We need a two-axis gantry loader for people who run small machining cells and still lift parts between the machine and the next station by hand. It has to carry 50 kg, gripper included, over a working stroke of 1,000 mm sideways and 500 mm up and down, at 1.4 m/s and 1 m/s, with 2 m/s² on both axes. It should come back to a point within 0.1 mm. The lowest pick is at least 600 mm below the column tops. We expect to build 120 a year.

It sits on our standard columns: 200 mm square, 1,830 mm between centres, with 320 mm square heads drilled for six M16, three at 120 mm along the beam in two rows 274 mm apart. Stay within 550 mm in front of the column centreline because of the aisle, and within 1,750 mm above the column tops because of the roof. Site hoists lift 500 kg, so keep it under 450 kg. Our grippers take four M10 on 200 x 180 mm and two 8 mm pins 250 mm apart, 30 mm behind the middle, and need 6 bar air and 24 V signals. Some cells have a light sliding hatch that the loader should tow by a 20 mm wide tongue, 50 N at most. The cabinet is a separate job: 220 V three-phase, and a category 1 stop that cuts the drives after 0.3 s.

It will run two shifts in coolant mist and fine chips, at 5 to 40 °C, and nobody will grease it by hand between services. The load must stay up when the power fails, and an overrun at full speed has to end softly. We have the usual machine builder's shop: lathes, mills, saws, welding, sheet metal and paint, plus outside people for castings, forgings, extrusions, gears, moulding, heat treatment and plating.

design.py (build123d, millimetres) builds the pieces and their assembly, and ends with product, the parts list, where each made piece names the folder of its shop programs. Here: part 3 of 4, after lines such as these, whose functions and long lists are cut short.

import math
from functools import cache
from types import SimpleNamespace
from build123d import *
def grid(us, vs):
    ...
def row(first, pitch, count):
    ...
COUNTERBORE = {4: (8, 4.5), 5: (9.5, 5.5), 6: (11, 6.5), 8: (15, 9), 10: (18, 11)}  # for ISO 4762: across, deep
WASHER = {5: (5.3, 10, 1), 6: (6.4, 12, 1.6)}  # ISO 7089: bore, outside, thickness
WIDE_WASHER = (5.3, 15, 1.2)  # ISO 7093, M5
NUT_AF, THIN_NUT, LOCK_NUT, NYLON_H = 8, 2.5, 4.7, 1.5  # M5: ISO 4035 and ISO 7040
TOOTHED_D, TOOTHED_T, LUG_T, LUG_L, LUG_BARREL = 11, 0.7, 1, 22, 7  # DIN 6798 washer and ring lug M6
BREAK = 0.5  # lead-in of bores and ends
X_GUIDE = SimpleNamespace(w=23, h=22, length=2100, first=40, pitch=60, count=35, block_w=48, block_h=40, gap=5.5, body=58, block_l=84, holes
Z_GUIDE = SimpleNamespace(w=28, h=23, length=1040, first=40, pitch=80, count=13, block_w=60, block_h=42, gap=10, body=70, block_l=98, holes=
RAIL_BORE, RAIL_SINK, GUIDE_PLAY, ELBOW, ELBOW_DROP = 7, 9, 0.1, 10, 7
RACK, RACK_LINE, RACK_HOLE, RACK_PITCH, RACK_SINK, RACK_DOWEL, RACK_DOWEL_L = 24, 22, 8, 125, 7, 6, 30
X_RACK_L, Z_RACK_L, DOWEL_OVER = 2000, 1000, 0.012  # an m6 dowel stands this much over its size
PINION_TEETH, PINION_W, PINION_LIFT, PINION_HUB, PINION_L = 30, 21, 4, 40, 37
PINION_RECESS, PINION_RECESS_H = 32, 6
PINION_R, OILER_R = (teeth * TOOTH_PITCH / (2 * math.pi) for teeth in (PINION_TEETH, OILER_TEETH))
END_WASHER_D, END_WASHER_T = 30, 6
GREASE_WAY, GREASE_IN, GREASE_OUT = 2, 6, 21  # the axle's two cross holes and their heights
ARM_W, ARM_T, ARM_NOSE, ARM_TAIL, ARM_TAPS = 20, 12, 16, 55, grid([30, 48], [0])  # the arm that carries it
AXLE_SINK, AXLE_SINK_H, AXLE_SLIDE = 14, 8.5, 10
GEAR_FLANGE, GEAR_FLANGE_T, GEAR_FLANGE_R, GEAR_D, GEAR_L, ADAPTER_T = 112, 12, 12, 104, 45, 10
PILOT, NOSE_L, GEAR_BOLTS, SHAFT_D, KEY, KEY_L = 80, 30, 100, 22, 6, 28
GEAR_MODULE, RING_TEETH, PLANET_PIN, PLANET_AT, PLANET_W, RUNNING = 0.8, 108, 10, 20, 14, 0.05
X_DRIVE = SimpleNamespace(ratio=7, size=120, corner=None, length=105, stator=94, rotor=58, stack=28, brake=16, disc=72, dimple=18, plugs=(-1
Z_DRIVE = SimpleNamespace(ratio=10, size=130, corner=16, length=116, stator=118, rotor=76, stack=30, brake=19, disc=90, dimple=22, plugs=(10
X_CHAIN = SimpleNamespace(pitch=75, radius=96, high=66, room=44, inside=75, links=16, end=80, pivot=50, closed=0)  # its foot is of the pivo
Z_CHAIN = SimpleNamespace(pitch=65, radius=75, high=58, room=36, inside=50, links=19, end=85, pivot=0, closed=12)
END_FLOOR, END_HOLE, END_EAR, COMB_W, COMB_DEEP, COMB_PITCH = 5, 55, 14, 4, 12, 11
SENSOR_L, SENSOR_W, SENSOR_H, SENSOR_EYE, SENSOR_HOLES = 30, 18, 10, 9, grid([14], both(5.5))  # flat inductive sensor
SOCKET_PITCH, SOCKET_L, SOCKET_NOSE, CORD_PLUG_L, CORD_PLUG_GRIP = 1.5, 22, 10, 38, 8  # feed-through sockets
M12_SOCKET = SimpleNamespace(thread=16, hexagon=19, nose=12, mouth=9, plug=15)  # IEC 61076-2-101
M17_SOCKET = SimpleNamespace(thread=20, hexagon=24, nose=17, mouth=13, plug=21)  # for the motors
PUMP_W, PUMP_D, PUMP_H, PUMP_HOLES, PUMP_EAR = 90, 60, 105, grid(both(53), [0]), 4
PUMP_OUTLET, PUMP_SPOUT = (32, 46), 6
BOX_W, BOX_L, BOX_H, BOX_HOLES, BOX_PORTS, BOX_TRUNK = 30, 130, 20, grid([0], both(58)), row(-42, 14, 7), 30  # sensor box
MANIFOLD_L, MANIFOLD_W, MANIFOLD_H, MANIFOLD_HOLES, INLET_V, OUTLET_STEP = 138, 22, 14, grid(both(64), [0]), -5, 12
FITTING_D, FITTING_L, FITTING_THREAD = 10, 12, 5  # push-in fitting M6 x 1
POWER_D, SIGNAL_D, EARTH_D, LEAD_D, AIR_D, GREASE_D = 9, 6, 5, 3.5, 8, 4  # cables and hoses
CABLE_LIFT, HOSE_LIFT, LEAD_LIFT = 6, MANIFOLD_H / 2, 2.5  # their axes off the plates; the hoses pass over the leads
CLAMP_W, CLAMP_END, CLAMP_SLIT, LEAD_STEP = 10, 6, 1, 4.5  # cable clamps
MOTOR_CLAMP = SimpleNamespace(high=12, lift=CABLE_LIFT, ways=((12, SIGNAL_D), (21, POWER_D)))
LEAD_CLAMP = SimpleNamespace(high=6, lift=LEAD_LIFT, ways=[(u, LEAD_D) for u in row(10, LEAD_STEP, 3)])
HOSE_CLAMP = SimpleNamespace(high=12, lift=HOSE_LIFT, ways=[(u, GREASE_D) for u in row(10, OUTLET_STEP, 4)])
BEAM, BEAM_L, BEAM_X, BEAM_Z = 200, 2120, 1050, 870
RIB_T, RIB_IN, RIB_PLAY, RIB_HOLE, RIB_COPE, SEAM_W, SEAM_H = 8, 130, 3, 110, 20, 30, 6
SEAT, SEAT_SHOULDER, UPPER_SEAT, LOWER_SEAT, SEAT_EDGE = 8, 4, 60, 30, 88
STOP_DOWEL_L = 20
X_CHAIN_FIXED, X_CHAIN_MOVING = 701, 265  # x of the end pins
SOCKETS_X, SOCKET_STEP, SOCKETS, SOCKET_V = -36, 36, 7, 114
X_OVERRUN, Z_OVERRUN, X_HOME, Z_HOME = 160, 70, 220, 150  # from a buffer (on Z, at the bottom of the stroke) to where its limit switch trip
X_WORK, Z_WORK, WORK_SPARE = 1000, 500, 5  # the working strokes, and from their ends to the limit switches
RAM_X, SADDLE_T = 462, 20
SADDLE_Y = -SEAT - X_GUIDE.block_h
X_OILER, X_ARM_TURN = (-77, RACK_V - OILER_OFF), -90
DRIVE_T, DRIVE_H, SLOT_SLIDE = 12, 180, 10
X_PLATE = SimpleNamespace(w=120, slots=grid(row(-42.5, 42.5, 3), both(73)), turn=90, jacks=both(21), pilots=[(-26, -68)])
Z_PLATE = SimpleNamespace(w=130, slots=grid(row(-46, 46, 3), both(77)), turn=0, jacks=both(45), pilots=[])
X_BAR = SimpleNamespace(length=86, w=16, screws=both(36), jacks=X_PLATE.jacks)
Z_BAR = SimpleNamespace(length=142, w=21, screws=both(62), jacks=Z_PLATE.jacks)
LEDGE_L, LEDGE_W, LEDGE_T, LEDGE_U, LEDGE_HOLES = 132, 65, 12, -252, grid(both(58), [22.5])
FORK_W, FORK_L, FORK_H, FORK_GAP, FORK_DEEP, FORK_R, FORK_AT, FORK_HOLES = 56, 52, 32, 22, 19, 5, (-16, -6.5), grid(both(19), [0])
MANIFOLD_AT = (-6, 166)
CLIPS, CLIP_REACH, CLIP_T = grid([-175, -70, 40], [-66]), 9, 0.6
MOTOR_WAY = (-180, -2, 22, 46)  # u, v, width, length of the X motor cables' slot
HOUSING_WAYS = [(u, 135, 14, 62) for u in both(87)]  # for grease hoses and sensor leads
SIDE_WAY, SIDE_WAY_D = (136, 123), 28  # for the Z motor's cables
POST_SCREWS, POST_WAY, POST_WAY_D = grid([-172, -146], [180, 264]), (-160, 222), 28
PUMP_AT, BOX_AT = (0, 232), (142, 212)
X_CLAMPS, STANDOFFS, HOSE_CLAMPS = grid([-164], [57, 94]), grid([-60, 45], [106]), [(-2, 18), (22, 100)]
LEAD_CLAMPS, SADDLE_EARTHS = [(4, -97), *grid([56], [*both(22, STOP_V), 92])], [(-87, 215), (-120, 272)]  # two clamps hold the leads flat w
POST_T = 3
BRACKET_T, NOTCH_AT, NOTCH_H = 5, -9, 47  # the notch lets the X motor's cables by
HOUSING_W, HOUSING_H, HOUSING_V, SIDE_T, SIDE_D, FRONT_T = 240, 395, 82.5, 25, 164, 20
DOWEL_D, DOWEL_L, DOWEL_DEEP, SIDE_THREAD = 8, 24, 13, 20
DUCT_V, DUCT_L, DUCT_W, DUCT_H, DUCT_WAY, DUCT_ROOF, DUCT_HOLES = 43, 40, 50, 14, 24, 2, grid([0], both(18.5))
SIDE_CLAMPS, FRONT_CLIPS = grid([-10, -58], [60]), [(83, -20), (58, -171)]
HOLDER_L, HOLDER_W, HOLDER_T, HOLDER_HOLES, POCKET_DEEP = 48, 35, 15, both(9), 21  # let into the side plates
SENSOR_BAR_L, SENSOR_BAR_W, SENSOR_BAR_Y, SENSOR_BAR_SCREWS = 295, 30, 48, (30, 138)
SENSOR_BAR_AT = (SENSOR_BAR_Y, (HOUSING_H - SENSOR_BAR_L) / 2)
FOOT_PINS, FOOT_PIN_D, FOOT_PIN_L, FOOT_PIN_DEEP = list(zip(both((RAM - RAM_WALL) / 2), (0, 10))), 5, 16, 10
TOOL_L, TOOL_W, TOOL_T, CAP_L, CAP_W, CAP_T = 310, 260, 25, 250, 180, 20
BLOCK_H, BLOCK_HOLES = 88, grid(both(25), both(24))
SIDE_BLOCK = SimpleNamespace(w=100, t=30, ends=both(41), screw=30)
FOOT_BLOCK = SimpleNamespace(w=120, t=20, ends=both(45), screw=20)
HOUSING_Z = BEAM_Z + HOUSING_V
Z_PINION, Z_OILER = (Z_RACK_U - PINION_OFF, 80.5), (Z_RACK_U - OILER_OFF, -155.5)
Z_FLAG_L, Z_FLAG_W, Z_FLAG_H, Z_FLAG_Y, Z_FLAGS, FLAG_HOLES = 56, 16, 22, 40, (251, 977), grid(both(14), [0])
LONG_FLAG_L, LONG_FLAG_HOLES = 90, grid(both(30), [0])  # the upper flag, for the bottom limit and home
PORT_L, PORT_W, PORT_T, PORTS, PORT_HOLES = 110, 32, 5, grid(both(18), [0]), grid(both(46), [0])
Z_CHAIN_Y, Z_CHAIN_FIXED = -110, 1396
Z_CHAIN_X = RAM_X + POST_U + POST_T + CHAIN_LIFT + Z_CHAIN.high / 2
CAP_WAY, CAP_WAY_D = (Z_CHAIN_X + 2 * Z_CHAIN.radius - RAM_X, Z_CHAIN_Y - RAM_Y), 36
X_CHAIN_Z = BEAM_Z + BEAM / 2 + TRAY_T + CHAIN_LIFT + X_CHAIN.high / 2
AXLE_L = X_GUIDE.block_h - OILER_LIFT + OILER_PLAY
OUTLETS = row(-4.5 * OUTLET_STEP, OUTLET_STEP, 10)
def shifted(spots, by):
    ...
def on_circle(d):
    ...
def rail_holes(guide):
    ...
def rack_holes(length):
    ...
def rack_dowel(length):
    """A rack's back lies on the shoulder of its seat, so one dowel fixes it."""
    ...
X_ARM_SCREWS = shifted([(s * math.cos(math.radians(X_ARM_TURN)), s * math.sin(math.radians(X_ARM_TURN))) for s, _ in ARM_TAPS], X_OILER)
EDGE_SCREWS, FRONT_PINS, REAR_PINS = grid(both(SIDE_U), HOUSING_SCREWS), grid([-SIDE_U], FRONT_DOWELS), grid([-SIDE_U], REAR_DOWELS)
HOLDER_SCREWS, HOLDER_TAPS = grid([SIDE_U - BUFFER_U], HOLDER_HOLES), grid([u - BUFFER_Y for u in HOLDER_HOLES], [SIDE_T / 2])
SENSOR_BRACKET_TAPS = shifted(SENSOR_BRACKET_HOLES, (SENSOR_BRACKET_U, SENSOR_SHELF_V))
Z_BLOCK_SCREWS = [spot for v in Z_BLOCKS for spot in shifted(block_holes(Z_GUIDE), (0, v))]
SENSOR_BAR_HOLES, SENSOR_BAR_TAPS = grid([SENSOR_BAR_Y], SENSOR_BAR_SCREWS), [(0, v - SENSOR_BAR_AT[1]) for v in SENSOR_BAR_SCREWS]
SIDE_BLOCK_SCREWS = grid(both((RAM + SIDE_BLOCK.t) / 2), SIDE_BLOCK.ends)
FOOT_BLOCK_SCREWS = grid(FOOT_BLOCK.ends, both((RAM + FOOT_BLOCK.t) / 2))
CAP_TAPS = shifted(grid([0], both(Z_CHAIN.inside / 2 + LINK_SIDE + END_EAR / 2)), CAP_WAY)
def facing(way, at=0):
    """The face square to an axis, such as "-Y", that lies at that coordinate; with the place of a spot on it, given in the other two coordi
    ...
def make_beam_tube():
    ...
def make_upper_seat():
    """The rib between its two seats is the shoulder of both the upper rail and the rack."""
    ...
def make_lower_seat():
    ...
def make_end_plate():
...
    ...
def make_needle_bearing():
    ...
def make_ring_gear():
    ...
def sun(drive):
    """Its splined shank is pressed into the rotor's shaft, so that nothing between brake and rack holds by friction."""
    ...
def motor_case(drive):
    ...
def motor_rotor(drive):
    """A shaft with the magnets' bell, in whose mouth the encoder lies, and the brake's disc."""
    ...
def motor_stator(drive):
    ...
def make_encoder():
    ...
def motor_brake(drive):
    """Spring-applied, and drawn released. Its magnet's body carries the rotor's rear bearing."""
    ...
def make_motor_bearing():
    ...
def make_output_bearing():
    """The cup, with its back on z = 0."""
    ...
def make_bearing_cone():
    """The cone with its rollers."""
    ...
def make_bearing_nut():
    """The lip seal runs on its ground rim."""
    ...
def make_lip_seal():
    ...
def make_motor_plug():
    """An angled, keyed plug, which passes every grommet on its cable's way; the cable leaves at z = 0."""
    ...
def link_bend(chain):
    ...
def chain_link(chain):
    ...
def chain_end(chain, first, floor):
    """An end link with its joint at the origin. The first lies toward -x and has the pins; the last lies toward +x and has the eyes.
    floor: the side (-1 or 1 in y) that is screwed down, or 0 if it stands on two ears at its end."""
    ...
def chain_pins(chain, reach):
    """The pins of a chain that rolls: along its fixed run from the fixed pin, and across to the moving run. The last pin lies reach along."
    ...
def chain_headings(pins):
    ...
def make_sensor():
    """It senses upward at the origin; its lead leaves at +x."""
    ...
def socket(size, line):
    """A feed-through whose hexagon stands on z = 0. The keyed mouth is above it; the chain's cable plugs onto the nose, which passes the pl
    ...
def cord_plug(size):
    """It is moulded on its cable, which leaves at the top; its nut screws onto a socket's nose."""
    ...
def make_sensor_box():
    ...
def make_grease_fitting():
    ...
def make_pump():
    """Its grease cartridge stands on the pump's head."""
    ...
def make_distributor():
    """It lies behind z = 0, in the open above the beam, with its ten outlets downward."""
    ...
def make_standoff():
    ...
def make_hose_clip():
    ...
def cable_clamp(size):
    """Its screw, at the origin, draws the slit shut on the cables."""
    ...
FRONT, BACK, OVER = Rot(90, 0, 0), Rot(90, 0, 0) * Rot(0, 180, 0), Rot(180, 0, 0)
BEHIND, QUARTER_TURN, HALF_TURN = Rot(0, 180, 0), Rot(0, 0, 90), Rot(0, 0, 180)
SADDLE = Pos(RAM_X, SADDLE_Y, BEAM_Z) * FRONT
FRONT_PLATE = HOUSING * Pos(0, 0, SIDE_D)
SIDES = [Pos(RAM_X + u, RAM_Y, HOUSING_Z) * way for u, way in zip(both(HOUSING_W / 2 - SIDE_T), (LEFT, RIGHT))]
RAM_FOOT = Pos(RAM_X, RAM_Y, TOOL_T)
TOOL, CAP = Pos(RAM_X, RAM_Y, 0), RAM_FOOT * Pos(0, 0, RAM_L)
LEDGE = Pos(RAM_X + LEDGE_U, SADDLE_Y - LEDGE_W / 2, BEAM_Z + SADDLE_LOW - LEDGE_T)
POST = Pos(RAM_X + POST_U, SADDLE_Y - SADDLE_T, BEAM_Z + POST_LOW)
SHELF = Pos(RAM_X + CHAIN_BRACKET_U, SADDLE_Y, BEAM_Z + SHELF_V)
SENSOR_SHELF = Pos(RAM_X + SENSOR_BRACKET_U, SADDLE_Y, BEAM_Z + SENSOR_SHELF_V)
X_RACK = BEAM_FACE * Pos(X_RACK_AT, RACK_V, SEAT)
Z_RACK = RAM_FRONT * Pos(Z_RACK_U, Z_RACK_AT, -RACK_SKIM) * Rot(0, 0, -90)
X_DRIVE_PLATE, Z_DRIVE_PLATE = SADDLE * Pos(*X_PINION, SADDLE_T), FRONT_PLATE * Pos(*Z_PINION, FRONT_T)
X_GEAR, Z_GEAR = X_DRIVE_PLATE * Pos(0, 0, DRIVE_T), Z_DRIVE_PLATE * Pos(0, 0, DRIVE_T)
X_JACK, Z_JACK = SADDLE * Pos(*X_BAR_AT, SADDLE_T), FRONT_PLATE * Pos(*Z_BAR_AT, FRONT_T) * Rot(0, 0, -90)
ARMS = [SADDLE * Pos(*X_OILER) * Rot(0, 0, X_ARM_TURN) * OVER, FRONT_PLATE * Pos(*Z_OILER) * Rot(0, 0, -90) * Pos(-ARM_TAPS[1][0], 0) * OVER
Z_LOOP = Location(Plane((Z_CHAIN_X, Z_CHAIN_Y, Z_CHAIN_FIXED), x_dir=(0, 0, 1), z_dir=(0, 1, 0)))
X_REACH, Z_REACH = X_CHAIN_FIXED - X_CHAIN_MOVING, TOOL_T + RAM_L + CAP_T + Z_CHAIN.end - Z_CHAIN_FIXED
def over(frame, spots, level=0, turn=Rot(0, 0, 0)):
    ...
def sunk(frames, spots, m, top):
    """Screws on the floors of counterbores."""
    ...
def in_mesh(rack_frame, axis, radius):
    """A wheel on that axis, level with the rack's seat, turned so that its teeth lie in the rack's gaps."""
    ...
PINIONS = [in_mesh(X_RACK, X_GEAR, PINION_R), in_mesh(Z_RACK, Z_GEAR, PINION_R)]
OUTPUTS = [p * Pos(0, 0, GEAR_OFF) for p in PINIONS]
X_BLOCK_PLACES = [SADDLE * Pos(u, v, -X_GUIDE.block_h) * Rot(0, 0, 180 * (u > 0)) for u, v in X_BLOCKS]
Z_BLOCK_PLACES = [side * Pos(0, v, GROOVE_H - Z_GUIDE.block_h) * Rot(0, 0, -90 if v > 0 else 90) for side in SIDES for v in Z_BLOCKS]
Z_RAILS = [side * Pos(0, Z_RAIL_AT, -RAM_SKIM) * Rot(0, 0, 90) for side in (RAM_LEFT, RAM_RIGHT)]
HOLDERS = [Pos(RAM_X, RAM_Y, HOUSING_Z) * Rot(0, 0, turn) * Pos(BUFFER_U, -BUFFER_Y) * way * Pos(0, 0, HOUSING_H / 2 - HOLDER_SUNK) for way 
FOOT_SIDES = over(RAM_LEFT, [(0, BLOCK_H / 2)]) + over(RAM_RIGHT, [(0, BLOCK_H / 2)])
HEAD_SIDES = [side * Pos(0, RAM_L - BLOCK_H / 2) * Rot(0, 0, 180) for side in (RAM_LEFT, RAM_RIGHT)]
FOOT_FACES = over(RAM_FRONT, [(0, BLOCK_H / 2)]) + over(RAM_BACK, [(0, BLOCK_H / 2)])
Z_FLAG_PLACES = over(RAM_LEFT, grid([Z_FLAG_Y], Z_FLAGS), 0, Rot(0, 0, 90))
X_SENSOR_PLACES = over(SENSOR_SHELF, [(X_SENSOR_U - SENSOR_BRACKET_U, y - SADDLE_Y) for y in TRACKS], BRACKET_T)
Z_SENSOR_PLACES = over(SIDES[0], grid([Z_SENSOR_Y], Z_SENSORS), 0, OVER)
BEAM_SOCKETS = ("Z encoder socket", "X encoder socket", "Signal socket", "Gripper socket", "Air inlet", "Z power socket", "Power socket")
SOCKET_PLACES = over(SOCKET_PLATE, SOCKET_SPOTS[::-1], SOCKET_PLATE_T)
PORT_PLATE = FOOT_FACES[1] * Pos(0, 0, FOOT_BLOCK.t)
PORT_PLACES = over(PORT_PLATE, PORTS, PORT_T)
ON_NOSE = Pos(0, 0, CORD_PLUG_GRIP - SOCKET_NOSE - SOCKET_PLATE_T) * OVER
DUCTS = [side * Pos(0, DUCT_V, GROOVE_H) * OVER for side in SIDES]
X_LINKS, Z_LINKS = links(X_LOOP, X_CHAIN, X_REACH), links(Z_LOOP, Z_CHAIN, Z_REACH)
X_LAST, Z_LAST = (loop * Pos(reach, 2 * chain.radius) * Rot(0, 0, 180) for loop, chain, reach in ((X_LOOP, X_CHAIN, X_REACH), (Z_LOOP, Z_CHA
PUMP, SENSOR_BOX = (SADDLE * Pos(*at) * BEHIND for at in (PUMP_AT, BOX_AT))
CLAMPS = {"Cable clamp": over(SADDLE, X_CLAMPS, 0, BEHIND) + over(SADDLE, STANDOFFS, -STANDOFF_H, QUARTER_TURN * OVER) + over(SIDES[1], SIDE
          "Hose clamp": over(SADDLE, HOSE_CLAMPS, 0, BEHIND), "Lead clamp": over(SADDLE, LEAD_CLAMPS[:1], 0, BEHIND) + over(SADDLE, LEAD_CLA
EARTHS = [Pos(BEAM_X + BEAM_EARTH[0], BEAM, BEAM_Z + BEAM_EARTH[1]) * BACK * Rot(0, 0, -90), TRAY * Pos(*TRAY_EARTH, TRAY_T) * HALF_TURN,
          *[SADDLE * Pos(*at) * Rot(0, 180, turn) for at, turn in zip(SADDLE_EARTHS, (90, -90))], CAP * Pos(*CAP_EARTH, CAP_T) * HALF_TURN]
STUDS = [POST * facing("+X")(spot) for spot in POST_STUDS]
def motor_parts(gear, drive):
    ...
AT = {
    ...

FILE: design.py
    "Front plate": [FRONT_PLATE],
    "Front dowel": over(FRONT_PLATE, FRONT_PINS, -DOWEL_L / 2),
    "Front screw": sunk([FRONT_PLATE], EDGE_SCREWS, 10, FRONT_T),
    "Z block": Z_BLOCK_PLACES,
    "Z block screw": sunk(SIDES, Z_BLOCK_SCREWS, 8, SIDE_T),
    "Duct": DUCTS,
    "Duct screw": sunk(DUCTS, DUCT_HOLES, 4, DUCT_H),
    "Buffer plate": HOLDERS,
    "Buffer plate screw": [p for holder in HOLDERS for p in over(holder, HOLDER_SCREWS, HOLDER_T)],
    "Z buffer": [holder * Pos(0, 0, HOLDER_T) for holder in HOLDERS],
    "X drive plate": [X_DRIVE_PLATE],
    "Z drive plate": [Z_DRIVE_PLATE],
    "Slot washer": over(X_GEAR, X_PLATE.slots) + over(Z_GEAR, Z_PLATE.slots),
    "Slot screw": over(X_GEAR, X_PLATE.slots, WASHER[6][2]) + over(Z_GEAR, Z_PLATE.slots, WASHER[6][2]),
    "Gearbox screw": [p for plate in (X_DRIVE_PLATE, Z_DRIVE_PLATE) for p in over(plate, on_circle(GEAR_BOLTS), COUNTERBORE[6][1], OVER)],
    "X jack bar": [X_JACK],
    "Z jack bar": [Z_JACK],
    "Jack bar screw": sunk([X_JACK], grid(X_BAR.screws, [0]), 5, DRIVE_T) + sunk([Z_JACK], grid(Z_BAR.screws, [0]), 5, DRIVE_T),
    **{f"{axis} jack screw": [bar * facing("+Y", size.w / 2 - COUNTERBORE[5][1])((u, DRIVE_T / 2)) for u in size.jacks] for axis, bar, size in (("X", X_JACK, X_BAR), ("Z", Z_JACK, Z_BAR))},
    "Jack nut": [bar * facing("-Y", -size.w / 2)((u, DRIVE_T / 2)) for bar, size in ((X_JACK, X_BAR), (Z_JACK, Z_BAR)) for u in size.jacks],
    **{f"{axis} {name}": places for axis, gear, drive in (("X", X_GEAR, X_DRIVE), ("Z", Z_GEAR, Z_DRIVE)) for name, places in motor_parts(gear, drive).items()},
    **{f"{axis} output shaft": [output] for axis, output in zip("XZ", OUTPUTS)},
    **{f"{axis} {part}": [output * Rot(0, 0, a) * Pos(orbit(drive), 0) for a in (0, 120, 240)]
       for axis, output, drive in zip("XZ", OUTPUTS, (X_DRIVE, Z_DRIVE)) for part in ("planet", "needle bearing")},
    "Key": OUTPUTS,
    "Pinion": PINIONS,

    "End washer": [p * Pos(0, 0, PINION_LIFT + PINION_RECESS_H) * OVER for p in PINIONS],
    "End screw": [p * Pos(0, 0, PINION_LIFT + PINION_RECESS_H - END_WASHER_T) * OVER for p in PINIONS],
    "Foam pinion": [in_mesh(rack_frame, arm, OILER_R) for rack_frame, arm in zip((X_RACK, Z_RACK), ARMS)],
    "Oiler arm": ARMS,
    "Oiler axle": ARMS,
    "Axle washer": [arm * Pos(0, 0, AXLE_L) for arm in ARMS],
    "Axle screw": [arm * Pos(0, 0, AXLE_L + WIDE_WASHER[2]) for arm in ARMS],
    "Grease fitting": [arm * facing("-X", -ARM_NOSE)((0, GREASE_IN)) for arm in ARMS],
    "Arm washer": over(FRONT_PLATE, [Z_OILER], FRONT_T - AXLE_SINK_H),
    "Arm screw": sunk([SADDLE], X_ARM_SCREWS, 6, SADDLE_T) + over(FRONT_PLATE, [Z_OILER], FRONT_T - AXLE_SINK_H + WASHER[6][2]),
    "Ledge": [LEDGE],
    "Ledge screw": over(LEDGE, LEDGE_HOLES, 0, OVER),
    "Fork": [LEDGE * Pos(*FORK_AT, -FORK_H)],
    "Fork screw": sunk([LEDGE], shifted(FORK_HOLES, FORK_AT), 5, LEDGE_T),
    "Chain bracket": [SHELF],
    "Chain post": [POST],
    "Post nut": over(SADDLE, POST_SCREWS, SADDLE_T + POST_T),
    "Post screw": over(SADDLE, POST_SCREWS, -BRACKET_T, OVER),
    "Sensor bracket": [SENSOR_SHELF],
    "Sensor bracket washer": over(SADDLE, SENSOR_BRACKET_TAPS, -BRACKET_T, OVER),
    "Sensor bracket screw": over(SADDLE, SENSOR_BRACKET_TAPS, -BRACKET_T - WASHER[5][2], OVER),
    "X sensor": X_SENSOR_PLACES,
    "X sensor screw": [p for sensor in X_SENSOR_PLACES for p in over(sensor, SENSOR_HOLES, 5)],
    "Sensor bar": [SIDES[0] * Pos(*SENSOR_BAR_AT)],
    "Sensor bar screw": sunk(SIDES[:1], SENSOR_BAR_HOLES, 5, SIDE_T),
    "Z sensor": Z_SENSOR_PLACES,
    "Z sensor screw": [p for sensor in Z_SENSOR_PLACES for p in over(sensor, SENSOR_HOLES, 5)],
    "Sensor box": [SENSOR_BOX * HALF_TURN],
    "Sensor box screw": over(SENSOR_BOX, BOX_HOLES, BOX_H),
    "Pump": [PUMP],
    "Pump screw": over(PUMP, PUMP_HOLES, PUMP_EAR),
    "Distributor": [SADDLE * Pos(*MANIFOLD_AT)],
    "Distributor screw": over(SADDLE, shifted(MANIFOLD_HOLES, MANIFOLD_AT), -MANIFOLD_H, OVER),
    "Hose clip": over(SADDLE, CLIPS, 0, OVER) + [FRONT_PLATE * Pos(*at) * Rot(0, 0, turn) * OVER for at, turn in zip(FRONT_CLIPS, (90, 0))],
    "Hose clip screw": over(SADDLE, CLIPS, -CLIP_T, OVER) + over(FRONT_PLATE, FRONT_CLIPS, -CLIP_T, OVER),
    "Standoff": over(SADDLE, STANDOFFS, 0, OVER),
    **CLAMPS,
    **{f"{name} screw": [clamp * Pos(0, 0, size.high) for clamp in CLAMPS[name]] for name, size in zip(CLAMPS, (MOTOR_CLAMP, HOSE_CLAMP, LEAD_CLAMP))},
    "Saddle earth washer": EARTHS[2:4],
    "Saddle earth lug": [earth * Pos(0, 0, TOOTHED_T) for earth in EARTHS[2:4]],
    "Saddle earth screw": [earth * Pos(0, 0, TOOTHED_T + LUG_T) for earth in EARTHS[2:4]],
    "Motor grommet": over(SADDLE, [MOTOR_WAY[:2]], 0, OVER),
    "Long grommet": over(SADDLE, [way[:2] for way in HOUSING_WAYS], SADDLE_T),
    "Side grommet": over(SADDLE, [SIDE_WAY], SADDLE_T),
    "Post grommet": over(SADDLE, [POST_WAY], SADDLE_T + POST_T),
    "Z chain foot": [Z_LOOP],
    "Post stud": STUDS,
    "Stud washer": [stud * Pos(0, 0, POST_T + END_FLOOR) for stud in STUDS],
    "Stud nut": [stud * Pos(0, 0, POST_T + END_FLOOR + WASHER[5][2]) for stud in STUDS],
    "Z chain link": Z_LINKS,
    "Z chain head": [Z_LAST],
    "Z chain head screw": over(CAP, CAP_TAPS, CAP_T + END_FLOOR),
    "Ram tube": [RAM_FOOT],
    "Z rail": Z_RAILS,
    "Z rail screw": [p for frame in Z_RAILS for p in over(frame, grid(rail_holes(Z_GUIDE), [0]), Z_GUIDE.h - RAIL_SINK)],
    "Z rack": [Z_RACK],
    "Z rack screw": over(Z_RACK, grid(rack_holes(Z_RACK_L), [-RACK_HOLE]), RACK - RACK_SINK),
    "Z rack dowel": over(Z_RACK, [(rack_dowel(Z_RACK_L), -RACK_HOLE)], -SEAT),
    "Z flag": Z_FLAG_PLACES[:1],
    "Z long flag": Z_FLAG_PLACES[1:],
    "Z flag screw": sunk(Z_FLAG_PLACES[:1], FLAG_HOLES, 4, Z_FLAG_H) + sunk(Z_FLAG_PLACES[1:], LONG_FLAG_HOLES, 4, Z_FLAG_H),
    "Side block": FOOT_SIDES + HEAD_SIDES,
    "Side block screw": sunk(FOOT_SIDES + HEAD_SIDES, BLOCK_HOLES, 8, SIDE_BLOCK.t),
    "Foot block": FOOT_FACES[:1],
    "Port block": FOOT_FACES[1:],
    "Foot block screw": sunk(FOOT_FACES, BLOCK_HOLES, 8, FOOT_BLOCK.t),
    "Cap": [CAP],
    "Cap grommet": over(CAP, [CAP_WAY], 0, OVER),
    "Cap screw": sunk([CAP], SIDE_BLOCK_SCREWS, 8, CAP_T),
    "Ram earth washer": EARTHS[4:],
    "Ram earth lug": [EARTHS[4] * Pos(0, 0, TOOTHED_T)],
    "Ram earth screw": [EARTHS[4] * Pos(0, 0, TOOTHED_T + LUG_T)],
    "Tool plate": [TOOL],
    "Foot pin": over(RAM_FOOT, FOOT_PINS, FOOT_PIN_DEEP - BREAK - FOOT_PIN_L),
    "Tool plate screw": over(TOOL, SIDE_BLOCK_SCREWS + FOOT_BLOCK_SCREWS, COUNTERBORE[8][1], OVER),
    "Port plate": [PORT_PLATE],
    "Port plate screw": over(PORT_PLATE, PORT_HOLES, PORT_T),
    "Air outlet": PORT_PLACES[:1],
    "Tool socket": PORT_PLACES[1:],
    "Tool plug": [PORT_PLACES[1] * ON_NOSE],
}


def placed(name, shape):
    return [place * shape for place in AT[name]]


def copies(*names):
    return [f"{name}-{k + 1}" for name in names for k in range(len(AT[name]))]


def pick(name, *numbers):
    return [f"{name}-{k}" for k in numbers]


# ---------------------------------------------------------------- cables and hoses
POWER_DROP, SIGNAL_DROP = 362, 352  # x at which they drop behind the saddle
# Through the X chain: diameter, socket, y in the chain, x of the drop, and z at which it turns toward the saddle
LINES = {"earth": (EARTH_D, None, 53.5, RAM_X + SADDLE_EARTHS[0][0], 1145), "x power": (POWER_D, 6, 62, POWER_DROP, 1135), "z power": (POWER_D, 5, 72.5, POWER_DROP, 1120),
         "air": (AIR_D, 4, 82.5, POWER_DROP, 1105), "tool": (SIGNAL_D, 3, 91.5, SIGNAL_DROP, 1091), "sensors": (SIGNAL_D, 2, 100.5, SIGNAL_DROP, 1080),
         "x encoder": (SIGNAL_D, 1, 110, SIGNAL_DROP, 1068), "z encoder": (SIGNAL_D, 0, 119, SIGNAL_DROP, 1056)}
LOW_RUN, HIGH_RUN, POST_RUN = 995, 1010, 1220  # z of the X motor cables' runs, and where the lines in the post are upright
SIDE_BENDS, ROUND_FRONT = (-80, -126), -276  # y of the Z motor cables' bends
EARTH_BENDS, EARTH_LIFT, PUMP_LEAD = 238, 26, (548, -15, 1060)  # v and lift of the ram's earth lead's bends
LEAD_JOG, LEAD_WAY, LEADS_BEHIND = -21, -91, -24  # y at which the X sensors' leads leave their bracket; u and y of the Z sensors' leads
LEAD_RUN = -48  # v at which the X sensors' leads cross the saddle, above the pads
Z_LEADS = ((-213, 990, 521, 3), (-213, 1002, 512, 5), (-218, 996, 516.5, 4))  # y of its turn, z in the duct, x on its way up, and its port
HOSE_WAY, HOSE_LEVELS, HOSE_INSIDE, HOSE_BRIDGE, OILER_LOOP = 85, (113, 118.5, 124, 129.5), (-36, -52), 20, (-32, -62)  # u, v and lifts of the hoses' bends
HOSE_SWERVE, OILER_RUN = (62, 30), 75  # v between which the lower blocks' hoses swerve round the right striker, and v of the X oiler's hose
DOWN_RAM = (300, 150)  # z between which the tool's lines swing over to their ports


def run(body, d, *corners):
    """Points and directions along straights that meet in bends of a little over three diameters."""
    spots = [Vector(c) for c in corners]
    ways = [(b - a).normalized() for a, b in zip(spots, spots[1:])]
    points, radius = [(spots[0], ways[0])], 3.1 * d
    for corner, before, after in zip(spots[1:], ways, ways[1:]):
        half = math.radians(before.get_angle(after)) / 2
        points.append((corner - before * radius * math.tan(half), before))
        if half > 0.4:
            points.append((corner + (after - before).normalized() * radius * (1 / math.cos(half) - 1), (before + after).normalized()))
        points.append((corner + after * radius * math.tan(half), after))
    points.append((spots[-1], ways[-1]))
    return [[body, [round(v, 2) for v in at], [round(v, 4) for v in way]] for at, way in points]


def through_chain(axis, chain, places, y):
    middles = [(p * Pos(chain.pitch / 2, 0)).position for p in places]
    return [[f"{axis} link {k + 1}", [round(at.X, 2), y, round(at.Z, 2)], [round(v, 4) for v in p.x_axis.direction]] for k, (at, p) in enumerate(zip(middles, places))]


def on_saddle(u, v, lift):
    return (RAM_X + u, SADDLE_Y + lift, BEAM_Z + v)


def at_place(place, *spot):
    return tuple((place * Pos(*spot)).position)


def in_clamp(clamp, d):
    return at_place(clamp, next(u for u, way in MOTOR_CLAMP.ways if way == d), 0, MOTOR_CLAMP.lift)


def line_end(name, place):
    """A cable ends in its plug, the air hose in its fitting."""
    return at_place(place * ON_NOSE, 0, 0, 0 if name == "air" else CORD_PLUG_L)


def barrel(lug):
    return at_place(lug, LUG_L, 0, LUG_BARREL / 2)


def to_saddle(name, plane, *onward):
    """From a socket or lug on the beam along the tray and through the X chain, down behind the saddle, and forward to a plane."""
    d, number, y, drop, turn = LINES[name]
    upper, mouth, level = X_CHAIN_Z + 2 * X_CHAIN.radius, X_CHAIN_FIXED + X_CHAIN.end, BEAM_Z + SOCKET_V
    if number is None:
        lug = barrel(AT["Beam earth lug"][1])
        start = [lug, (lug[0] - LUG_L / 2, *lug[1:])]
    else:
        start = [line_end(name, SOCKET_PLACES[number]), (SOCKET_PLACES[number].position.X, y, level)]
    forward = [] if plane is None else [(drop, plane, turn)]
    return (run("beam", d, *start, (mouth + X_CHAIN.pitch, y, level), (mouth + COMB_DEEP, y, X_CHAIN_Z), (mouth - X_CHAIN.end / 2, y, X_CHAIN_Z))
            + through_chain("x", X_CHAIN, X_LINKS, y)
            + run("saddle", d, (X_CHAIN_MOVING + X_CHAIN.end / 2, y, upper), (drop, y, upper), (drop, y, turn), *forward, *onward))


def to_x_motor(name, plane, level, plug):
    """Down through two clamps, which hold it flat on the saddle where rail and rack pass, and forward through the wing."""
    x, y, _ = in_clamp(AT["Cable clamp"][0], LINES[name][0])
    return to_saddle(name, plane, (LINES[name][3], plane, level), (x, y, level), (x, y, plug[2]), plug)


def to_z_motor(name, plug):
    """Across the saddle's back and along the outside of the housing, in four clamps; it never comes near the ram."""
    (_, y, level), (x, _, z) = (in_clamp(AT["Cable clamp"][k], LINES[name][0]) for k in (2, 4))
    way = RAM_X + SIDE_WAY[0]
    return to_saddle(name, y, (LINES[name][3], y, level), (way, y, level), (way, SIDE_BENDS[0], level), (x, SIDE_BENDS[1], z), (x, ROUND_FRONT, z), (plug[0], ROUND_FRONT, plug[2]), plug)


def up_post(x, y, z):
    return [(x, y, z), (Z_CHAIN_X, y, POST_RUN), (Z_CHAIN_X, y, Z_CHAIN_FIXED - Z_CHAIN.end / 2)]


def onto_ram(d, y, level, *onward):
    """Through the Z chain, and down from its head to a level."""
    down = Z_CHAIN_X + 2 * Z_CHAIN.radius
    return through_chain("z", Z_CHAIN, Z_LINKS, y) + run("ram", d, (down, y, Z_CHAIN_FIXED + Z_REACH - Z_CHAIN.end / 2), (down, y, level), *onward)


def to_tool(name, above, y, port):
    """Up the post, through the Z chain and the cap, and down the hollow ram."""
    x, z, end = RAM_X + POST_WAY[0], BEAM_Z + POST_WAY[1] + above, line_end(name, port)
    return to_saddle(name, None, (x, -10, z), *up_post(x, y, z)) + onto_ram(LINES[name][0], y, DOWN_RAM[0], (end[0], y, DOWN_RAM[1]), (end[0], y, end[2]), end)


def ram_earth():
    start, end, u, (way, v) = barrel(AT["Saddle earth lug"][1]), barrel(AT["Ram earth lug"][0]), SADDLE_EARTHS[1][0], (POST_WAY[0] + AIR_D, POST_WAY[1])
    return (run("saddle", EARTH_D, start, (*start[:2], BEAM_Z + EARTH_BENDS), on_saddle(u, v, EARTH_LIFT), on_saddle(way, v, EARTH_LIFT), *up_post(RAM_X + way, end[1], BEAM_Z + v))
            + onto_ram(EARTH_D, round(end[1], 2), end[2], end))


def sensor_leads():
    """The six sensors and the pump, each to its port of the box."""
    ports = [on_saddle(BOX_AT[0] - BOX_W / 2 - 10, BOX_AT[1] + v, BOX_H / 2) for v in BOX_PORTS]
    outlet = lambda sensor: at_place(sensor, SENSOR_L - SENSOR_EYE, 0, SENSOR_H / 2)
    leads = [[(RAM_X + PUMP_W / 2, *PUMP_LEAD[1:]), PUMP_LEAD, (*PUMP_LEAD[:2], ports[6][2]), ports[6]]]
    for k, start in enumerate(map(outlet, X_SENSOR_PLACES)):
        (lane, flat, _), (x, _, z) = (at_place(AT["Lead clamp"][n], LEAD_CLAMP.ways[k][0], 0, LEAD_LIFT) for n in (1, -1))
        rise = at_place(AT["Lead clamp"][0], LEAD_CLAMP.ways[2 - k][0], 0, LEAD_LIFT)[0]
        jog, level, port = LEAD_JOG + k * LEAD_STEP, BEAM_Z + LEAD_RUN - k * LEAD_STEP, ports[2 - k]
        leads.append([start, (x, start[1], z), (x, jog, z), (rise, jog, z), (rise, flat, z), (rise, flat, level), (lane, flat, level), (lane, flat, port[2]), port])
    for (x, y, z), (ahead, level, lane, port) in zip(map(outlet, Z_SENSOR_PLACES), Z_LEADS):
        way = RAM_X + LEAD_WAY
        leads.append([(x, y, z), (x, ahead, z), (way, ahead, level), (way, LEADS_BEHIND, level), (lane, LEADS_BEHIND, level), (lane, LEADS_BEHIND, ports[port][2]), ports[port]])
    return leads


def grease_hoses():
    """From the pump to the distributor, and from its outlets, left to right, to the eight blocks and the two oiler arms. The Z arm's hose has a loop, so that the arm can be drawn out; the X arm's is unplugged at the distributor and comes out with it."""
    us = [MANIFOLD_AT[0] + u for u in OUTLETS]
    down = lambda k, v: [on_saddle(us[k], w, HOSE_LIFT) for w in (MANIFOLD_AT[1] - MANIFOLD_W / 2 - FITTING_L, v)]
    elbow = lambda place, guide, out=0: at_place(place, (guide.block_l + ELBOW) / 2 + out, 0, guide.block_h - ELBOW_DROP)

    def to_x_block(k, block):
        end = elbow(X_BLOCK_PLACES[block], X_GUIDE, ELBOW / 2)
        level, lane = end[2] - BEAM_Z, us[k] + HOSE_CLAMPS[0][0] - HOSE_CLAMPS[1][0]
        if level > 0:
            return [*down(k, level), end]
        return [*down(k, HOSE_SWERVE[0]), *[on_saddle(lane, v, HOSE_LIFT) for v in (HOSE_SWERVE[1], level)], end]

    def into_housing(k, level):
        return [*down(k, level), *[on_saddle(math.copysign(HOSE_WAY, us[k]), level, lift) for lift in (HOSE_LIFT + 3, HOSE_INSIDE[0])]]

    def to_z_block(way, block):
        x, y, z = elbow(Z_BLOCK_PLACES[block], Z_GUIDE)
        return [*way, (x, SADDLE_Y + HOSE_INSIDE[1], z), (x, y + ELBOW / 2, z)]

    spout, inlet = at_place(PUMP, PUMP_OUTLET[0], -PUMP_H / 2 - PUMP_SPOUT, PUMP_OUTLET[1]), on_saddle(PUMP_AT[0] - PUMP_OUTLET[0], MANIFOLD_AT[1] + INLET_V, MANIFOLD_H + FITTING_L)
    x_end, z_end = (at_place(fitting, 0, 0, FITTING_L) for fitting in AT["Grease fitting"])
    (clip_x, clip_y, _), (_, _, clip_z) = (at_place(clip, 0, CLIP_REACH, HOSE_LIFT) for clip in AT["Hose clip"][-2:])
    (x, y, z), loop_x, loop_z, duct_z = elbow(X_BLOCK_PLACES[1], X_GUIDE), RAM_X + OILER_LOOP[0], HOUSING_Z + OILER_LOOP[1], BEAM_Z + HOSE_LEVELS[2]
    return [
        [spout, (*spout[:2], inlet[2]), inlet],
        to_z_block(down(0, HOSE_LEVELS[3]) + into_housing(0, HOSE_LEVELS[2])[2:], 1),
        to_z_block(into_housing(1, HOSE_LEVELS[1]), 0),
        [*down(2, HOSE_LEVELS[0]), on_saddle(x - RAM_X, HOSE_LEVELS[0], HOSE_BRIDGE), (x, y, z + ELBOW), (x, y, z + ELBOW / 2)],
        [*down(3, OILER_RUN), on_saddle(X_OILER[0], OILER_RUN, GREASE_IN), x_end],
        to_x_block(4, 0),
        to_x_block(5, 2),
        to_x_block(6, 3),
        to_z_block(into_housing(7, HOSE_LEVELS[1]), 2),
        [*into_housing(8, HOSE_LEVELS[2]), (clip_x, SADDLE_Y + HOSE_INSIDE[1], duct_z), *[(u, clip_y, v) for u, v in ((clip_x, duct_z), (clip_x, clip_z), (loop_x, clip_z), (loop_x, loop_z), (z_end[0], loop_z))], z_end],
        to_z_block(into_housing(9, HOSE_LEVELS[3]), 3),
    ]


def cables():
    x_power, x_encoder, z_power, z_encoder = (tuple(p.position) for p in AT["X motor plug"] + AT["Z motor plug"])
    box = on_saddle(BOX_AT[0], BOX_AT[1] - BOX_TRUNK, BOX_H + 10)
    earth = barrel(AT["Saddle earth lug"][0])
    ways = {"x power": to_x_motor("x power", SADDLE_Y + MOTOR_CLAMP.lift, HIGH_RUN, x_power), "z power": to_z_motor("z power", z_power),
            "x encoder": to_x_motor("x encoder", -28, LOW_RUN, x_encoder), "z encoder": to_z_motor("z encoder", z_encoder),
            "sensors": to_saddle("sensors", 22, (box[0], 22, box[2]), box),
            "tool": to_tool("tool", -6, Z_CHAIN_Y - 9, PORT_PLACES[1]), "air": to_tool("air", 5, Z_CHAIN_Y + 8, PORT_PLACES[0]),
            "earth": to_saddle("earth", earth[1], earth)}
    return ([{"d": LINES[name][0], "finish": {"air": "black plastic", "earth": "green plastic"}.get(name, "black rubber"), "through": way} for name, way in ways.items()]
            + [{"d": EARTH_D, "finish": "green plastic", "through": ram_earth()}]
            + [{"d": LEAD_D, "finish": "black rubber", "through": run("saddle", LEAD_D, *way)} for way in sensor_leads()]
            + [{"d": GREASE_D, "finish": "white plastic", "through": run("saddle", GREASE_D, *way)} for way in grease_hoses()])


# ---------------------------------------------------------------- motion
def chain_bends(chain, reach):
    """The angle at each pin, from the fixed end."""
    headings = [0, *chain_headings(chain_pins(chain, reach)), 180]
    return [b - a for a, b in zip(headings, headings[1:])]


def chain_hinges(axis, chain, places, reach, ends):
    """The hinges of a chain hang from its two ends; the pin at which they meet closes the loop."""
    bodies = [ends[0], *[f"{axis} link {k + 1}" for k in range(chain.links)], ends[1]]
    joints = []
    for k, (place, bend) in enumerate(zip(places, chain_bends(chain, reach))):
        way = 1 if k < chain.closed else -1
        on, moves = bodies[k:k + 2][::way]
        joints.append({"name": f"{axis} pin {k + 1}", "type": "hinge", "on": on, "moves": moves, "at": list(place.position), "axis": [0, way, 0], "range": [-bend, link_bend(chain) - bend + 1e-3], "limp": True})
    last = joints.pop(chain.closed)
    return joints, {"between": [last["moves"], last["on"]], "at": last["at"], "axis": last["axis"]}


def drive_joints(axis):
    name = axis.upper()
    spin = lambda body, on, place: {"name": body, "type": "hinge", "on": on, "moves": body, "at": list(place.position), "axis": [0, -1, 0]}
    return [spin(f"{axis} pinion", "saddle", AT[f"{name} gearbox"][0]), spin(f"{axis} rotor", "saddle", AT[f"{name} rotor"][0] * Pos(0, 0, GEAR_L + 20)),
            spin(f"{axis} oiler", "saddle", ARMS["xz".index(axis)] * Pos(0, 0, GREASE_OUT)),
            *[spin(f"{axis} planet {k + 1}", f"{axis} pinion", place * Pos(0, 0, PLANET_AT + PLANET_W / 2)) for k, place in enumerate(AT[f"{name} planet"])]]


def drive_couples(axis, drive):
    name, k = axis.upper(), "xz".index(axis) + 1
    return [{"follows": f"{axis} pinion", "drive": axis, "ratio": math.degrees(1 / PINION_R), "between": [f"Pinion-{k}", f"{name} rack-1"]},
            {"follows": f"{axis} oiler", "drive": axis, "ratio": math.degrees(1 / OILER_R), "between": [f"Foam pinion-{k}", f"{name} rack-1"]},
            {"follows": f"{axis} rotor", "drive": f"{axis} pinion", "ratio": drive.ratio, "between": [f"{name} sun gear-1", f"{name} output shaft-1"], "unit": True},
            *[{"follows": f"{axis} planet {n}", "drive": f"{axis} pinion", "ratio": -2 * RING_D / (RING_D - sun_d(drive)), "between": [f"{name} planet-{n}", f"{name} output shaft-1"], "unit": True} for n in (1, 2, 3)]]


def drive_bodies(axis):
    name, k = axis.upper(), "xz".index(axis) + 1
    return {f"{axis} pinion": [f"{name} output shaft-1", f"Key-{k}", f"Pinion-{k}", f"End washer-{k}", f"End screw-{k}", *copies(f"{name} bearing cone", f"{name} bearing nut")],
            f"{axis} rotor": [f"{name} rotor-1", f"{name} sun gear-1"], f"{axis} oiler": [f"Foam pinion-{k}"], **{f"{axis} planet {n}": [f"{name} planet-{n}", f"{name} needle bearing-{n}"] for n in (1, 2, 3)},
            **{f"{axis} link {n + 1}": [link] for n, link in enumerate(copies(f"{name} chain link"))}}


def work_cycle(step=0.04, seconds=7.2):
    """It is jogged off the buffers, on which it stands for transport. Then it lifts a part, sets it down at the far end and returns, all between its limit switches; both chains roll with it."""
    ramp = lambda t, start, time: (1 - math.cos(math.pi * min(max((t - start) / time, 0), 1))) / 2
    x_pick, z_pick = X_OVERRUN + WORK_SPARE, Z_OVERRUN + WORK_SPARE
    moves = []
    for t in row(step, step, round(seconds / step)):
        x = x_pick * ramp(t, 0, 1) + X_WORK * (ramp(t, 1.68, 1.6) - ramp(t, 4.88, 1.6))
        z = z_pick * ramp(t, 0, 1) + Z_WORK * sum(way * ramp(t, start, 1.12) for way, start in ((1, 1), (-1, 2.84), (1, 4.2), (-1, 6.04)))
        move = {"x": round(x, 3), "z": round(z, 3)}
        for axis, chain, rest, now in (("x", X_CHAIN, X_REACH, X_REACH - x), ("z", Z_CHAIN, Z_REACH, Z_REACH + z)):
            move |= {f"{axis} pin {k + 1}": round(b - a, 4) for k, (a, b) in enumerate(zip(chain_bends(chain, rest), chain_bends(chain, now))) if k != chain.closed}
        moves.append({"move": move, "seconds": step, "steady": True})
    return moves


# ---------------------------------------------------------------- order of assembly
WAYS = {"front": [0, -1, 0], "back": [0, 1, 0], "left": [-1, 0, 0], "right": [1, 0, 0], "above": [0, 0, 1], "below": [0, 0, -1]}


def put(what, way=None, travel=80):
    return {"put": copies(what) if isinstance(what, str) else what, **({"from": WAYS[way], "travel": travel} if way else {})}


def halves(name, first, second, travel=80):
    every = copies(name)
    return [put(every[:len(every) // 2], first, travel), put(every[len(every) // 2:], second, travel)]


def drive_steps(axis):
    """A gear motor on its plate, with its pinion."""
    k = "XZ".index(axis)
    share = lambda name: copies(name)[k * len(AT[name]) // 2:(k + 1) * len(AT[name]) // 2]
    gear_motor = copies(*[f"{axis} {part}" for part in ("gearbox", "output shaft", "output bearing", "bearing cone", "bearing nut", "lip seal", "ring gear", "planet", "needle bearing", "sun gear",
                                                        "motor", "stator", "rotor", "motor bearing", "encoder", "brake", "motor plug")])
    return [{"group": f"{axis} drive", "steps": [put(gear_motor), put(f"{axis} drive plate", "back"), put(share("Gearbox screw"), "back"),
                                                 {"put": share("Key"), "from": list(OUTPUTS[k].x_axis.direction), "travel": 20},
                                                 put(share("Pinion"), "back"), put(share("End washer"), "back"), put(share("End screw"), "back")]},
            {"put": [f"@{axis} drive"], "path": [[-4.5 * k, 0, -4.5 * (1 - k)], [0, -120, 0]]},
            put(share("Slot washer"), "front"), put(share("Slot screw"), "front"),
            put(f"{axis} jack bar", ("above", "right")[k], 40), put(share("Jack bar screw"), "front"), put(share("Jack nut"), "front", 20), put(f"{axis} jack screw", ("above", "right")[k], 40)]


def oiler_steps(k):
    """A foam pinion on its arm."""
    steps = [put([f"Oiler arm-{k}"]), *[put([f"{name}-{k}"], "back") for name in ("Oiler axle", "Foam pinion", "Axle washer", "Axle screw")],
             {"put": [f"Grease fitting-{k}"], "from": list(AT["Grease fitting"][k - 1].z_axis.direction), "travel": 20}]
    return [{"group": f"oiler {k}", "steps": steps}, put([f"@oiler {k}"], "back")]


def side_steps(name, k, outside, inside):
    return [{"group": name.lower(), "steps": [put(name), put([f"Duct-{k}"], inside), put(pick("Duct screw", 2 * k - 1, 2 * k), inside)]}, put([f"@{name.lower()}"], outside)]


def with_screws(name, numbers, way):
    return [put(pick(part, *numbers), way) for part in (name, f"{name} screw")]


def chain_steps(axis):
    return [{"put": [link], "in_place": "opened"} for link in copies(f"{axis} chain link")]

def order():
    covered = [c for c, at in zip(copies("X rail screw"), AT["X rail screw"]) if any(abs(at.position.X - block.position.X) < X_GUIDE.pitch for block in X_BLOCK_PLACES)]
    ram = [put("Ram tube"), put("Foot pin", "below"), *halves("Z rail", "left", "right"), *halves("Z rail screw", "left", "right"),
           put("Z rack", "front"), put("Z rack screw", "front"), put("Z rack dowel", "front"),
           put(pick("Z block", 1, 3), "above", 500), put(pick("Z block", 2, 4), "above", 250), put(copies("Z flag", "Z long flag"), "left"), put("Z flag screw", "left"),
           *side_steps("Left side", 1, "left", "right"), *side_steps("Right side", 2, "right", "left"),
           *halves("Z block screw", "left", "right"), put("Rear dowel", "back"), put("Front dowel", "front")]  # the right side's block screws are tightened once the housing is closed
    plate = [put("Saddle plate"), put("Striker", "back"), put("Striker screw", "front"), put("Distributor", "back"), put("Distributor screw", "back"),
             put("Motor grommet", "back"), put("Long grommet", "front"), put("Side grommet", "front"), put("Standoff", "back"),
             *with_screws("Cable clamp", (1, 2, 3, 4), "back"), *with_screws("Hose clamp", (1, 2), "back"), *with_screws("Lead clamp", (1, 2, 3, 4), "back"), *with_screws("Hose clip", (1, 2, 3), "back"),
             put(["Guard-1"], "back"), put(pick("Guard screw", 1, 2), "back"), *[put(f"Saddle earth {part}", "back") for part in ("washer", "lug", "screw")],
             put("Pump", "back"), put("Pump screw", "back"), put("Sensor box", "back"), put("Sensor box screw", "back"), *oiler_steps(1), put(pick("Arm screw", 1, 2), "front")]
    front = [put("Front plate"), put(["Guard-2"], "back"), put(pick("Guard screw", 3, 4), "back"), *with_screws("Hose clip", (4, 5), "back"),
             *oiler_steps(2), put("Arm washer", "front"), put(["Arm screw-3"], "front")]
    saddle = [*ram, {"group": "saddle plate", "steps": plate}, put(["@saddle plate"], "back"), put("Rear screw", "back"),
              *with_screws("Cable clamp", (5, 6), "right"),
              {"group": "front plate", "steps": front}, put(["@front plate"], "front"), put("Front screw", "front"),
              {"group": "sensor bar", "steps": [put("Sensor bar"), put("Z sensor", "right"), put("Z sensor screw", "right")]},
              put(["@sensor bar"], "above", SENSOR_BAR_L + 50), put("Sensor bar screw", "left"),
              *halves("Buffer plate", "above", "below", 20), *halves("Buffer plate screw", "above", "below", 30), *halves("Z buffer", "above", "below", 20),
              put(pick("Side block", 1, 3), "left"), put(pick("Side block", 2, 4), "right"),
              put(pick("Side block screw", 1, 2, 3, 4, 9, 10, 11, 12), "left"), put(pick("Side block screw", 5, 6, 7, 8, 13, 14, 15, 16), "right"),
              put("Foot block", "front"), put("Port block", "back"), *halves("Foot block screw", "front", "back"),  # tightened once the tool plate lies on the tube's milled end
              put("Tool plate", "below"), put("Tool plate screw", "below"),
              {"group": "ports", "steps": [put("Port plate"), put("Air outlet", "back"), put("Tool socket", "back"), put("Tool plug", "front")]}, put(["@ports"], "back"), put("Port plate screw", "back"),
              {"group": "cap", "steps": [put("Cap"), put("Cap grommet", "below")]}, put(["@cap"], "above"), put("Cap screw", "above"),
              *[put(f"Ram earth {part}", "above") for part in ("washer", "lug", "screw")]]
    return [
        put("Beam tube"), put("Upper seat", "front"), put("Lower seat", "front"), *halves("Rib", "left", "right", 2 * RIB_IN), *halves("End plate", "left", "right"), put("Riser", "below"), put("Pad", "below"),
        put(copies("X rail") + copies("X block"), "front"), put([c for c in copies("X rail screw") if c not in covered], "front"),
        {**put(covered, "front"), "aside": {copy: [2 * X_GUIDE.pitch, 0, 0] for copy in copies("X block")}},
        put("X rack", "front"), put("X rack screw", "front"), put("X rack dowel", "front"), put("X flag", "below"), put("X flag screw", "below"),
        put("Stop dowel", "front"), put("Stop block", "front"), put("Stop screw", "front"), *halves("X buffer", "right", "left", 20),
        put("Tray", "above"), put("Tray screw", "above"), put("X chain foot", "above"), put("X chain foot screw", "above"),
        put("Socket plate", "back"), put("Socket plate screw", "back"), put(copies(*BEAM_SOCKETS), "back"),
        {"put": copies("Signal plug", "Power plug"), "path": [[0, -CORD_PLUG_GRIP - 1, 0], [0, 0, 80]]},
        *[step for part in ("washer", "lug", "screw") for step in halves(f"Beam earth {part}", "back", "above")],
        {"group": "saddle", "steps": [*saddle,
                                      {"group": "sensor bracket", "steps": [put("Sensor bracket"), put("X sensor", "above"), put("X sensor screw", "above"), *with_screws("Lead clamp", (5, 6), "above")]},
                                      put(["@sensor bracket"], "back"), put("Sensor bracket washer", "back"), put("Sensor bracket screw", "back"),
                                      {"group": "post", "steps": [put("Chain post"), put("Post nut", "front", 10), put("Post stud", "left", 20),
                                                                  put("Z chain foot", "right"), put("Stud washer", "right"), put("Stud nut", "right")]},
                                      put(["@post"], "front", 200), put("Chain bracket", "back"), put("Post screw", "back"), put("Post grommet", "front", 35),
                                      {"group": "ledge", "steps": [put("Ledge"), put("Fork", "below"), put("Fork screw", "above")]}, put(["@ledge"], "below"), put("Ledge screw", "below")]},
        {"put": ["@saddle"], "path": [[0, 0, BREAK], [0, -300, 0]]}, put("X block screw", "front"),  # it is let down onto its upper blocks, and hangs there square to the rail
        *drive_steps("X"), *drive_steps("Z"),
        put("X chain head", "above"), put("X chain head screw", "above"), *chain_steps("X"),
        put("Z chain head", "above"), put("Z chain head screw", "above"), *chain_steps("Z"),
    ]


if __name__ == "__main__":
    assembly = Compound(children=[
        *placed("Beam tube", make_beam_tube()),  # Beam tube
        *placed("Upper seat", make_upper_seat()),  # Upper seat
        *placed("Lower seat", make_lower_seat()),  # Lower seat
        *placed("Rib", make_rib()),  # Rib
        *placed("End plate", make_end_plate()),  # End plate
        *placed("Riser", make_riser()),  # Riser
        *placed("Pad", make_pad()),  # Pad
        *placed("X rail", rail(X_GUIDE)),  # X rail
        *placed("X rail screw", cap_screw(6, 25)),  # X rail screw
        *placed("X rack", rack(X_RACK_L)),  # X rack
        *placed("X rack screw", cap_screw(6, 30)),  # X rack screw
        *placed("X rack dowel", make_rack_dowel()),  # X rack dowel
        *placed("Stop block", make_stop_block()),  # Stop block
        *placed("Stop dowel", dowel(DOWEL_D, STOP_DOWEL_L)),  # Stop dowel
        *placed("Stop screw", cap_screw(8, 35)),  # Stop screw
        *placed("X buffer", make_buffer()),  # X buffer
        *placed("Tray", make_tray()),  # Tray
        *placed("Tray screw", button_screw(5, 10)),  # Tray screw
        *placed("Socket plate", make_socket_plate()),  # Socket plate
        *placed("Socket plate screw", button_screw(5, 12)),  # Socket plate screw
        *placed("Power socket", socket(M17_SOCKET, "x power")),  # Power socket
        *placed("Z power socket", socket(M17_SOCKET, "z power")),  # Z power socket
        *placed("Air inlet", socket(M12_SOCKET, "air")),  # Air inlet
        *placed("Signal socket", socket(M12_SOCKET, "sensors")),  # Signal socket
        *placed("Gripper socket", socket(M12_SOCKET, "tool")),  # Gripper socket
        *placed("X encoder socket", socket(M12_SOCKET, "x encoder")),  # X encoder socket
        *placed("Z encoder socket", socket(M12_SOCKET, "z encoder")),  # Z encoder socket
        *placed("Signal plug", cord_plug(M12_SOCKET)),  # Signal plug
        *placed("Power plug", cord_plug(M17_SOCKET)),  # Power plug
        *placed("X flag", make_x_flag()),  # X flag
        *placed("X flag screw", cap_screw(4, 20)),  # X flag screw
        *placed("Beam earth washer", make_toothed_washer()),  # Beam earth washer
        *placed("Beam earth lug", make_lug()),  # Beam earth lug
        *placed("Beam earth screw", button_screw(6, 10)),  # Beam earth screw
        *placed("X chain foot", chain_end(X_CHAIN, True, -1)),  # X chain foot
        *placed("X chain foot screw", button_screw(5, 16)),  # X chain foot screw
        *placed("X chain link", chain_link(X_CHAIN)),  # X chain link
        *placed("X chain head", chain_end(X_CHAIN, False, 1)),  # X chain head
        *placed("X chain head screw", button_screw(5, 10)),  # X chain head screw
        *placed("X block", guide_block(X_GUIDE)),  # X block
        *placed("X block screw", cap_screw(6, 20)),  # X block screw
        *placed("Saddle plate", make_saddle_plate()),  # Saddle plate
        *placed("Striker", make_striker()),  # Striker
        *placed("Striker screw", cap_screw(8, 30)),  # Striker screw
        *placed("Guard", make_guard()),  # Guard
        *placed("Guard screw", cap_screw(5, 40)),  # Guard screw
        *placed("Left side", make_left_side()),  # Left side
        *placed("Right side", make_right_side()),  # Right side
        *placed("Rear dowel", dowel(DOWEL_D, DOWEL_L)),  # Rear dowel
        *placed("Rear screw", cap_screw(10, 25)),  # Rear screw
        *placed("Front plate", make_front_plate()),  # Front plate
        *placed("Front dowel", dowel(DOWEL_D, DOWEL_L)),  # Front dowel
        *placed("Front screw", cap_screw(10, 25)),  # Front screw
        *placed("Z block", guide_block(Z_GUIDE)),  # Z block
        *placed("Z block screw", cap_screw(8, 20)),  # Z block screw
        *placed("Duct", make_duct()),  # Duct
        *placed("Duct screw", cap_screw(4, 20)),  # Duct screw
        *placed("Buffer plate", make_buffer_plate()),  # Buffer plate
        *placed("Buffer plate screw", flat_screw(6, 25)),  # Buffer plate screw
        *placed("Z buffer", make_buffer()),  # Z buffer
        *placed("X drive plate", make_x_drive_plate()),  # X drive plate
        *placed("Z drive plate", make_z_drive_plate()),  # Z drive plate
        *placed("Slot washer", washer(6)),  # Slot washer
        *placed("Slot screw", cap_screw(6, 25)),  # Slot screw
        *placed("Gearbox screw", cap_screw(6, 16)),  # Gearbox screw
        *placed("X jack bar", make_x_jack_bar()),  # X jack bar
        *placed("Z jack bar", make_z_jack_bar()),  # Z jack bar
        *placed("Jack bar screw", cap_screw(5, 16)),  # Jack bar screw
        *placed("X jack screw", cap_screw(5, 25)),  # X jack screw
        *placed("Z jack screw", cap_screw(5, 30)),  # Z jack screw
        *placed("Jack nut", nut(THIN_NUT)),  # Jack nut
        *placed("X gearbox", gearbox_housing(X_DRIVE)),  # X gearbox
        *placed("X output shaft", gearbox_output(X_DRIVE)),  # X output shaft
        *placed("X output bearing", make_output_bearing()),  # X output bearing
        *placed("X bearing cone", make_bearing_cone()),  # X bearing cone
        *placed("X bearing nut", make_bearing_nut()),  # X bearing nut
        *placed("X lip seal", make_lip_seal()),  # X lip seal
        *placed("X ring gear", make_ring_gear()),  # X ring gear
        *placed("X planet", planet(X_DRIVE)),  # X planet
        *placed("X needle bearing", make_needle_bearing()),  # X needle bearing
        *placed("X sun gear", sun(X_DRIVE)),  # X sun gear
        *placed("X motor", motor_case(X_DRIVE)),  # X motor
        *placed("X stator", motor_stator(X_DRIVE)),  # X stator
        *placed("X rotor", motor_rotor(X_DRIVE)),  # X rotor
        *placed("X motor bearing", make_motor_bearing()),  # X motor bearing
        *placed("X encoder", make_encoder()),  # X encoder
        *placed("X motor plug", make_motor_plug()),  # X motor plug
        *placed("X brake", motor_brake(X_DRIVE)),  # X brake
        *placed("Z gearbox", gearbox_housing(Z_DRIVE)),  # Z gearbox
        *placed("Z output shaft", gearbox_output(Z_DRIVE)),  # Z output shaft
        *placed("Z output bearing", make_output_bearing()),  # Z output bearing
        *placed("Z bearing cone", make_bearing_cone()),  # Z bearing cone
        *placed("Z bearing nut", make_bearing_nut()),  # Z bearing nut
        *placed("Z lip seal", make_lip_seal()),  # Z lip seal
        *placed("Z ring gear", make_ring_gear()),  # Z ring gear
        *placed("Z planet", planet(Z_DRIVE)),  # Z planet
        *placed("Z needle bearing", make_needle_bearing()),  # Z needle bearing
        *placed("Z sun gear", sun(Z_DRIVE)),  # Z sun gear
        *placed("Z motor", motor_case(Z_DRIVE)),  # Z motor
        *placed("Z stator", motor_stator(Z_DRIVE)),  # Z stator
        *placed("Z rotor", motor_rotor(Z_DRIVE)),  # Z rotor
        *placed("Z motor bearing", make_motor_bearing()),  # Z motor bearing
        *placed("Z encoder", make_encoder()),  # Z encoder
        *placed("Z motor plug", make_motor_plug()),  # Z motor plug
        *placed("Z brake", motor_brake(Z_DRIVE)),  # Z brake
        *placed("Key", make_key()),  # Key
        *placed("Pinion", make_pinion()),  # Pinion
        *placed("End washer", make_end_washer()),  # End washer
        *placed("End screw", flat_screw(6, 20)),  # End screw
        *placed("Foam pinion", make_oiler()),  # Foam pinion
        *placed("Oiler arm", make_oiler_arm()),  # Oiler arm
        *placed("Oiler axle", make_oiler_axle()),  # Oiler axle
        *placed("Axle washer", make_wide_washer()),  # Axle washer
        *placed("Axle screw", button_screw(5, 8)),  # Axle screw
        *placed("Grease fitting", make_grease_fitting()),  # Grease fitting
        *placed("Arm washer", washer(6)),  # Arm washer
        *placed("Arm screw", cap_screw(6, 25)),  # Arm screw
        *placed("Ledge", make_ledge()),  # Ledge
        *placed("Ledge screw", cap_screw(6, 20)),  # Ledge screw
        *placed("Fork", make_fork()),  # Fork
        *placed("Fork screw", cap_screw(5, 16)),  # Fork screw
        *placed("Chain bracket", make_chain_bracket()),  # Chain bracket
        *placed("Chain post", make_chain_post()),  # Chain post
        *placed("Post nut", make_clinch_nut()),  # Post nut
        *placed("Post screw", button_screw(5, 35)),  # Post screw
        *placed("Sensor bracket", make_sensor_bracket()),  # Sensor bracket
        *placed("Sensor bracket washer", washer(5)),  # Sensor bracket washer
        *placed("Sensor bracket screw", button_screw(5, 16)),  # Sensor bracket screw
        *placed("X sensor", make_sensor()),  # X sensor
        *placed("X sensor screw", cap_screw(3, 10)),  # X sensor screw
        *placed("Sensor bar", make_sensor_bar()),  # Sensor bar
        *placed("Sensor bar screw", cap_screw(5, 20)),  # Sensor bar screw
        *placed("Z sensor", make_sensor()),  # Z sensor
        *placed("Z sensor screw", cap_screw(3, 8)),  # Z sensor screw
        *placed("Sensor box", make_sensor_box()),  # Sensor box
        *placed("Sensor box screw", cap_screw(4, 30)),  # Sensor box screw
        *placed("Pump", make_pump()),  # Pump
        *placed("Pump screw", cap_screw(5, 12)),  # Pump screw
        *placed("Distributor", make_distributor()),  # Distributor
        *placed("Distributor screw", cap_screw(4, 25)),  # Distributor screw
        *placed("Hose clip", make_hose_clip()),  # Hose clip
        *placed("Hose clip screw", button_screw(6, 10)),  # Hose clip screw
        *placed("Standoff", make_standoff()),  # Standoff
        *placed("Cable clamp", cable_clamp(MOTOR_CLAMP)),  # Cable clamp
        *placed("Lead clamp", cable_clamp(LEAD_CLAMP)),  # Lead clamp
        *placed("Hose clamp", cable_clamp(HOSE_CLAMP)),  # Hose clamp
        *placed("Cable clamp screw", button_screw(4, 20)),  # Cable clamp screw
        *placed("Lead clamp screw", button_screw(4, 12)),  # Lead clamp screw
        *placed("Hose clamp screw", button_screw(4, 20)),  # Hose clamp screw
        *placed("Saddle earth washer", make_toothed_washer()),  # Saddle earth washer
        *placed("Saddle earth lug", make_lug()),  # Saddle earth lug
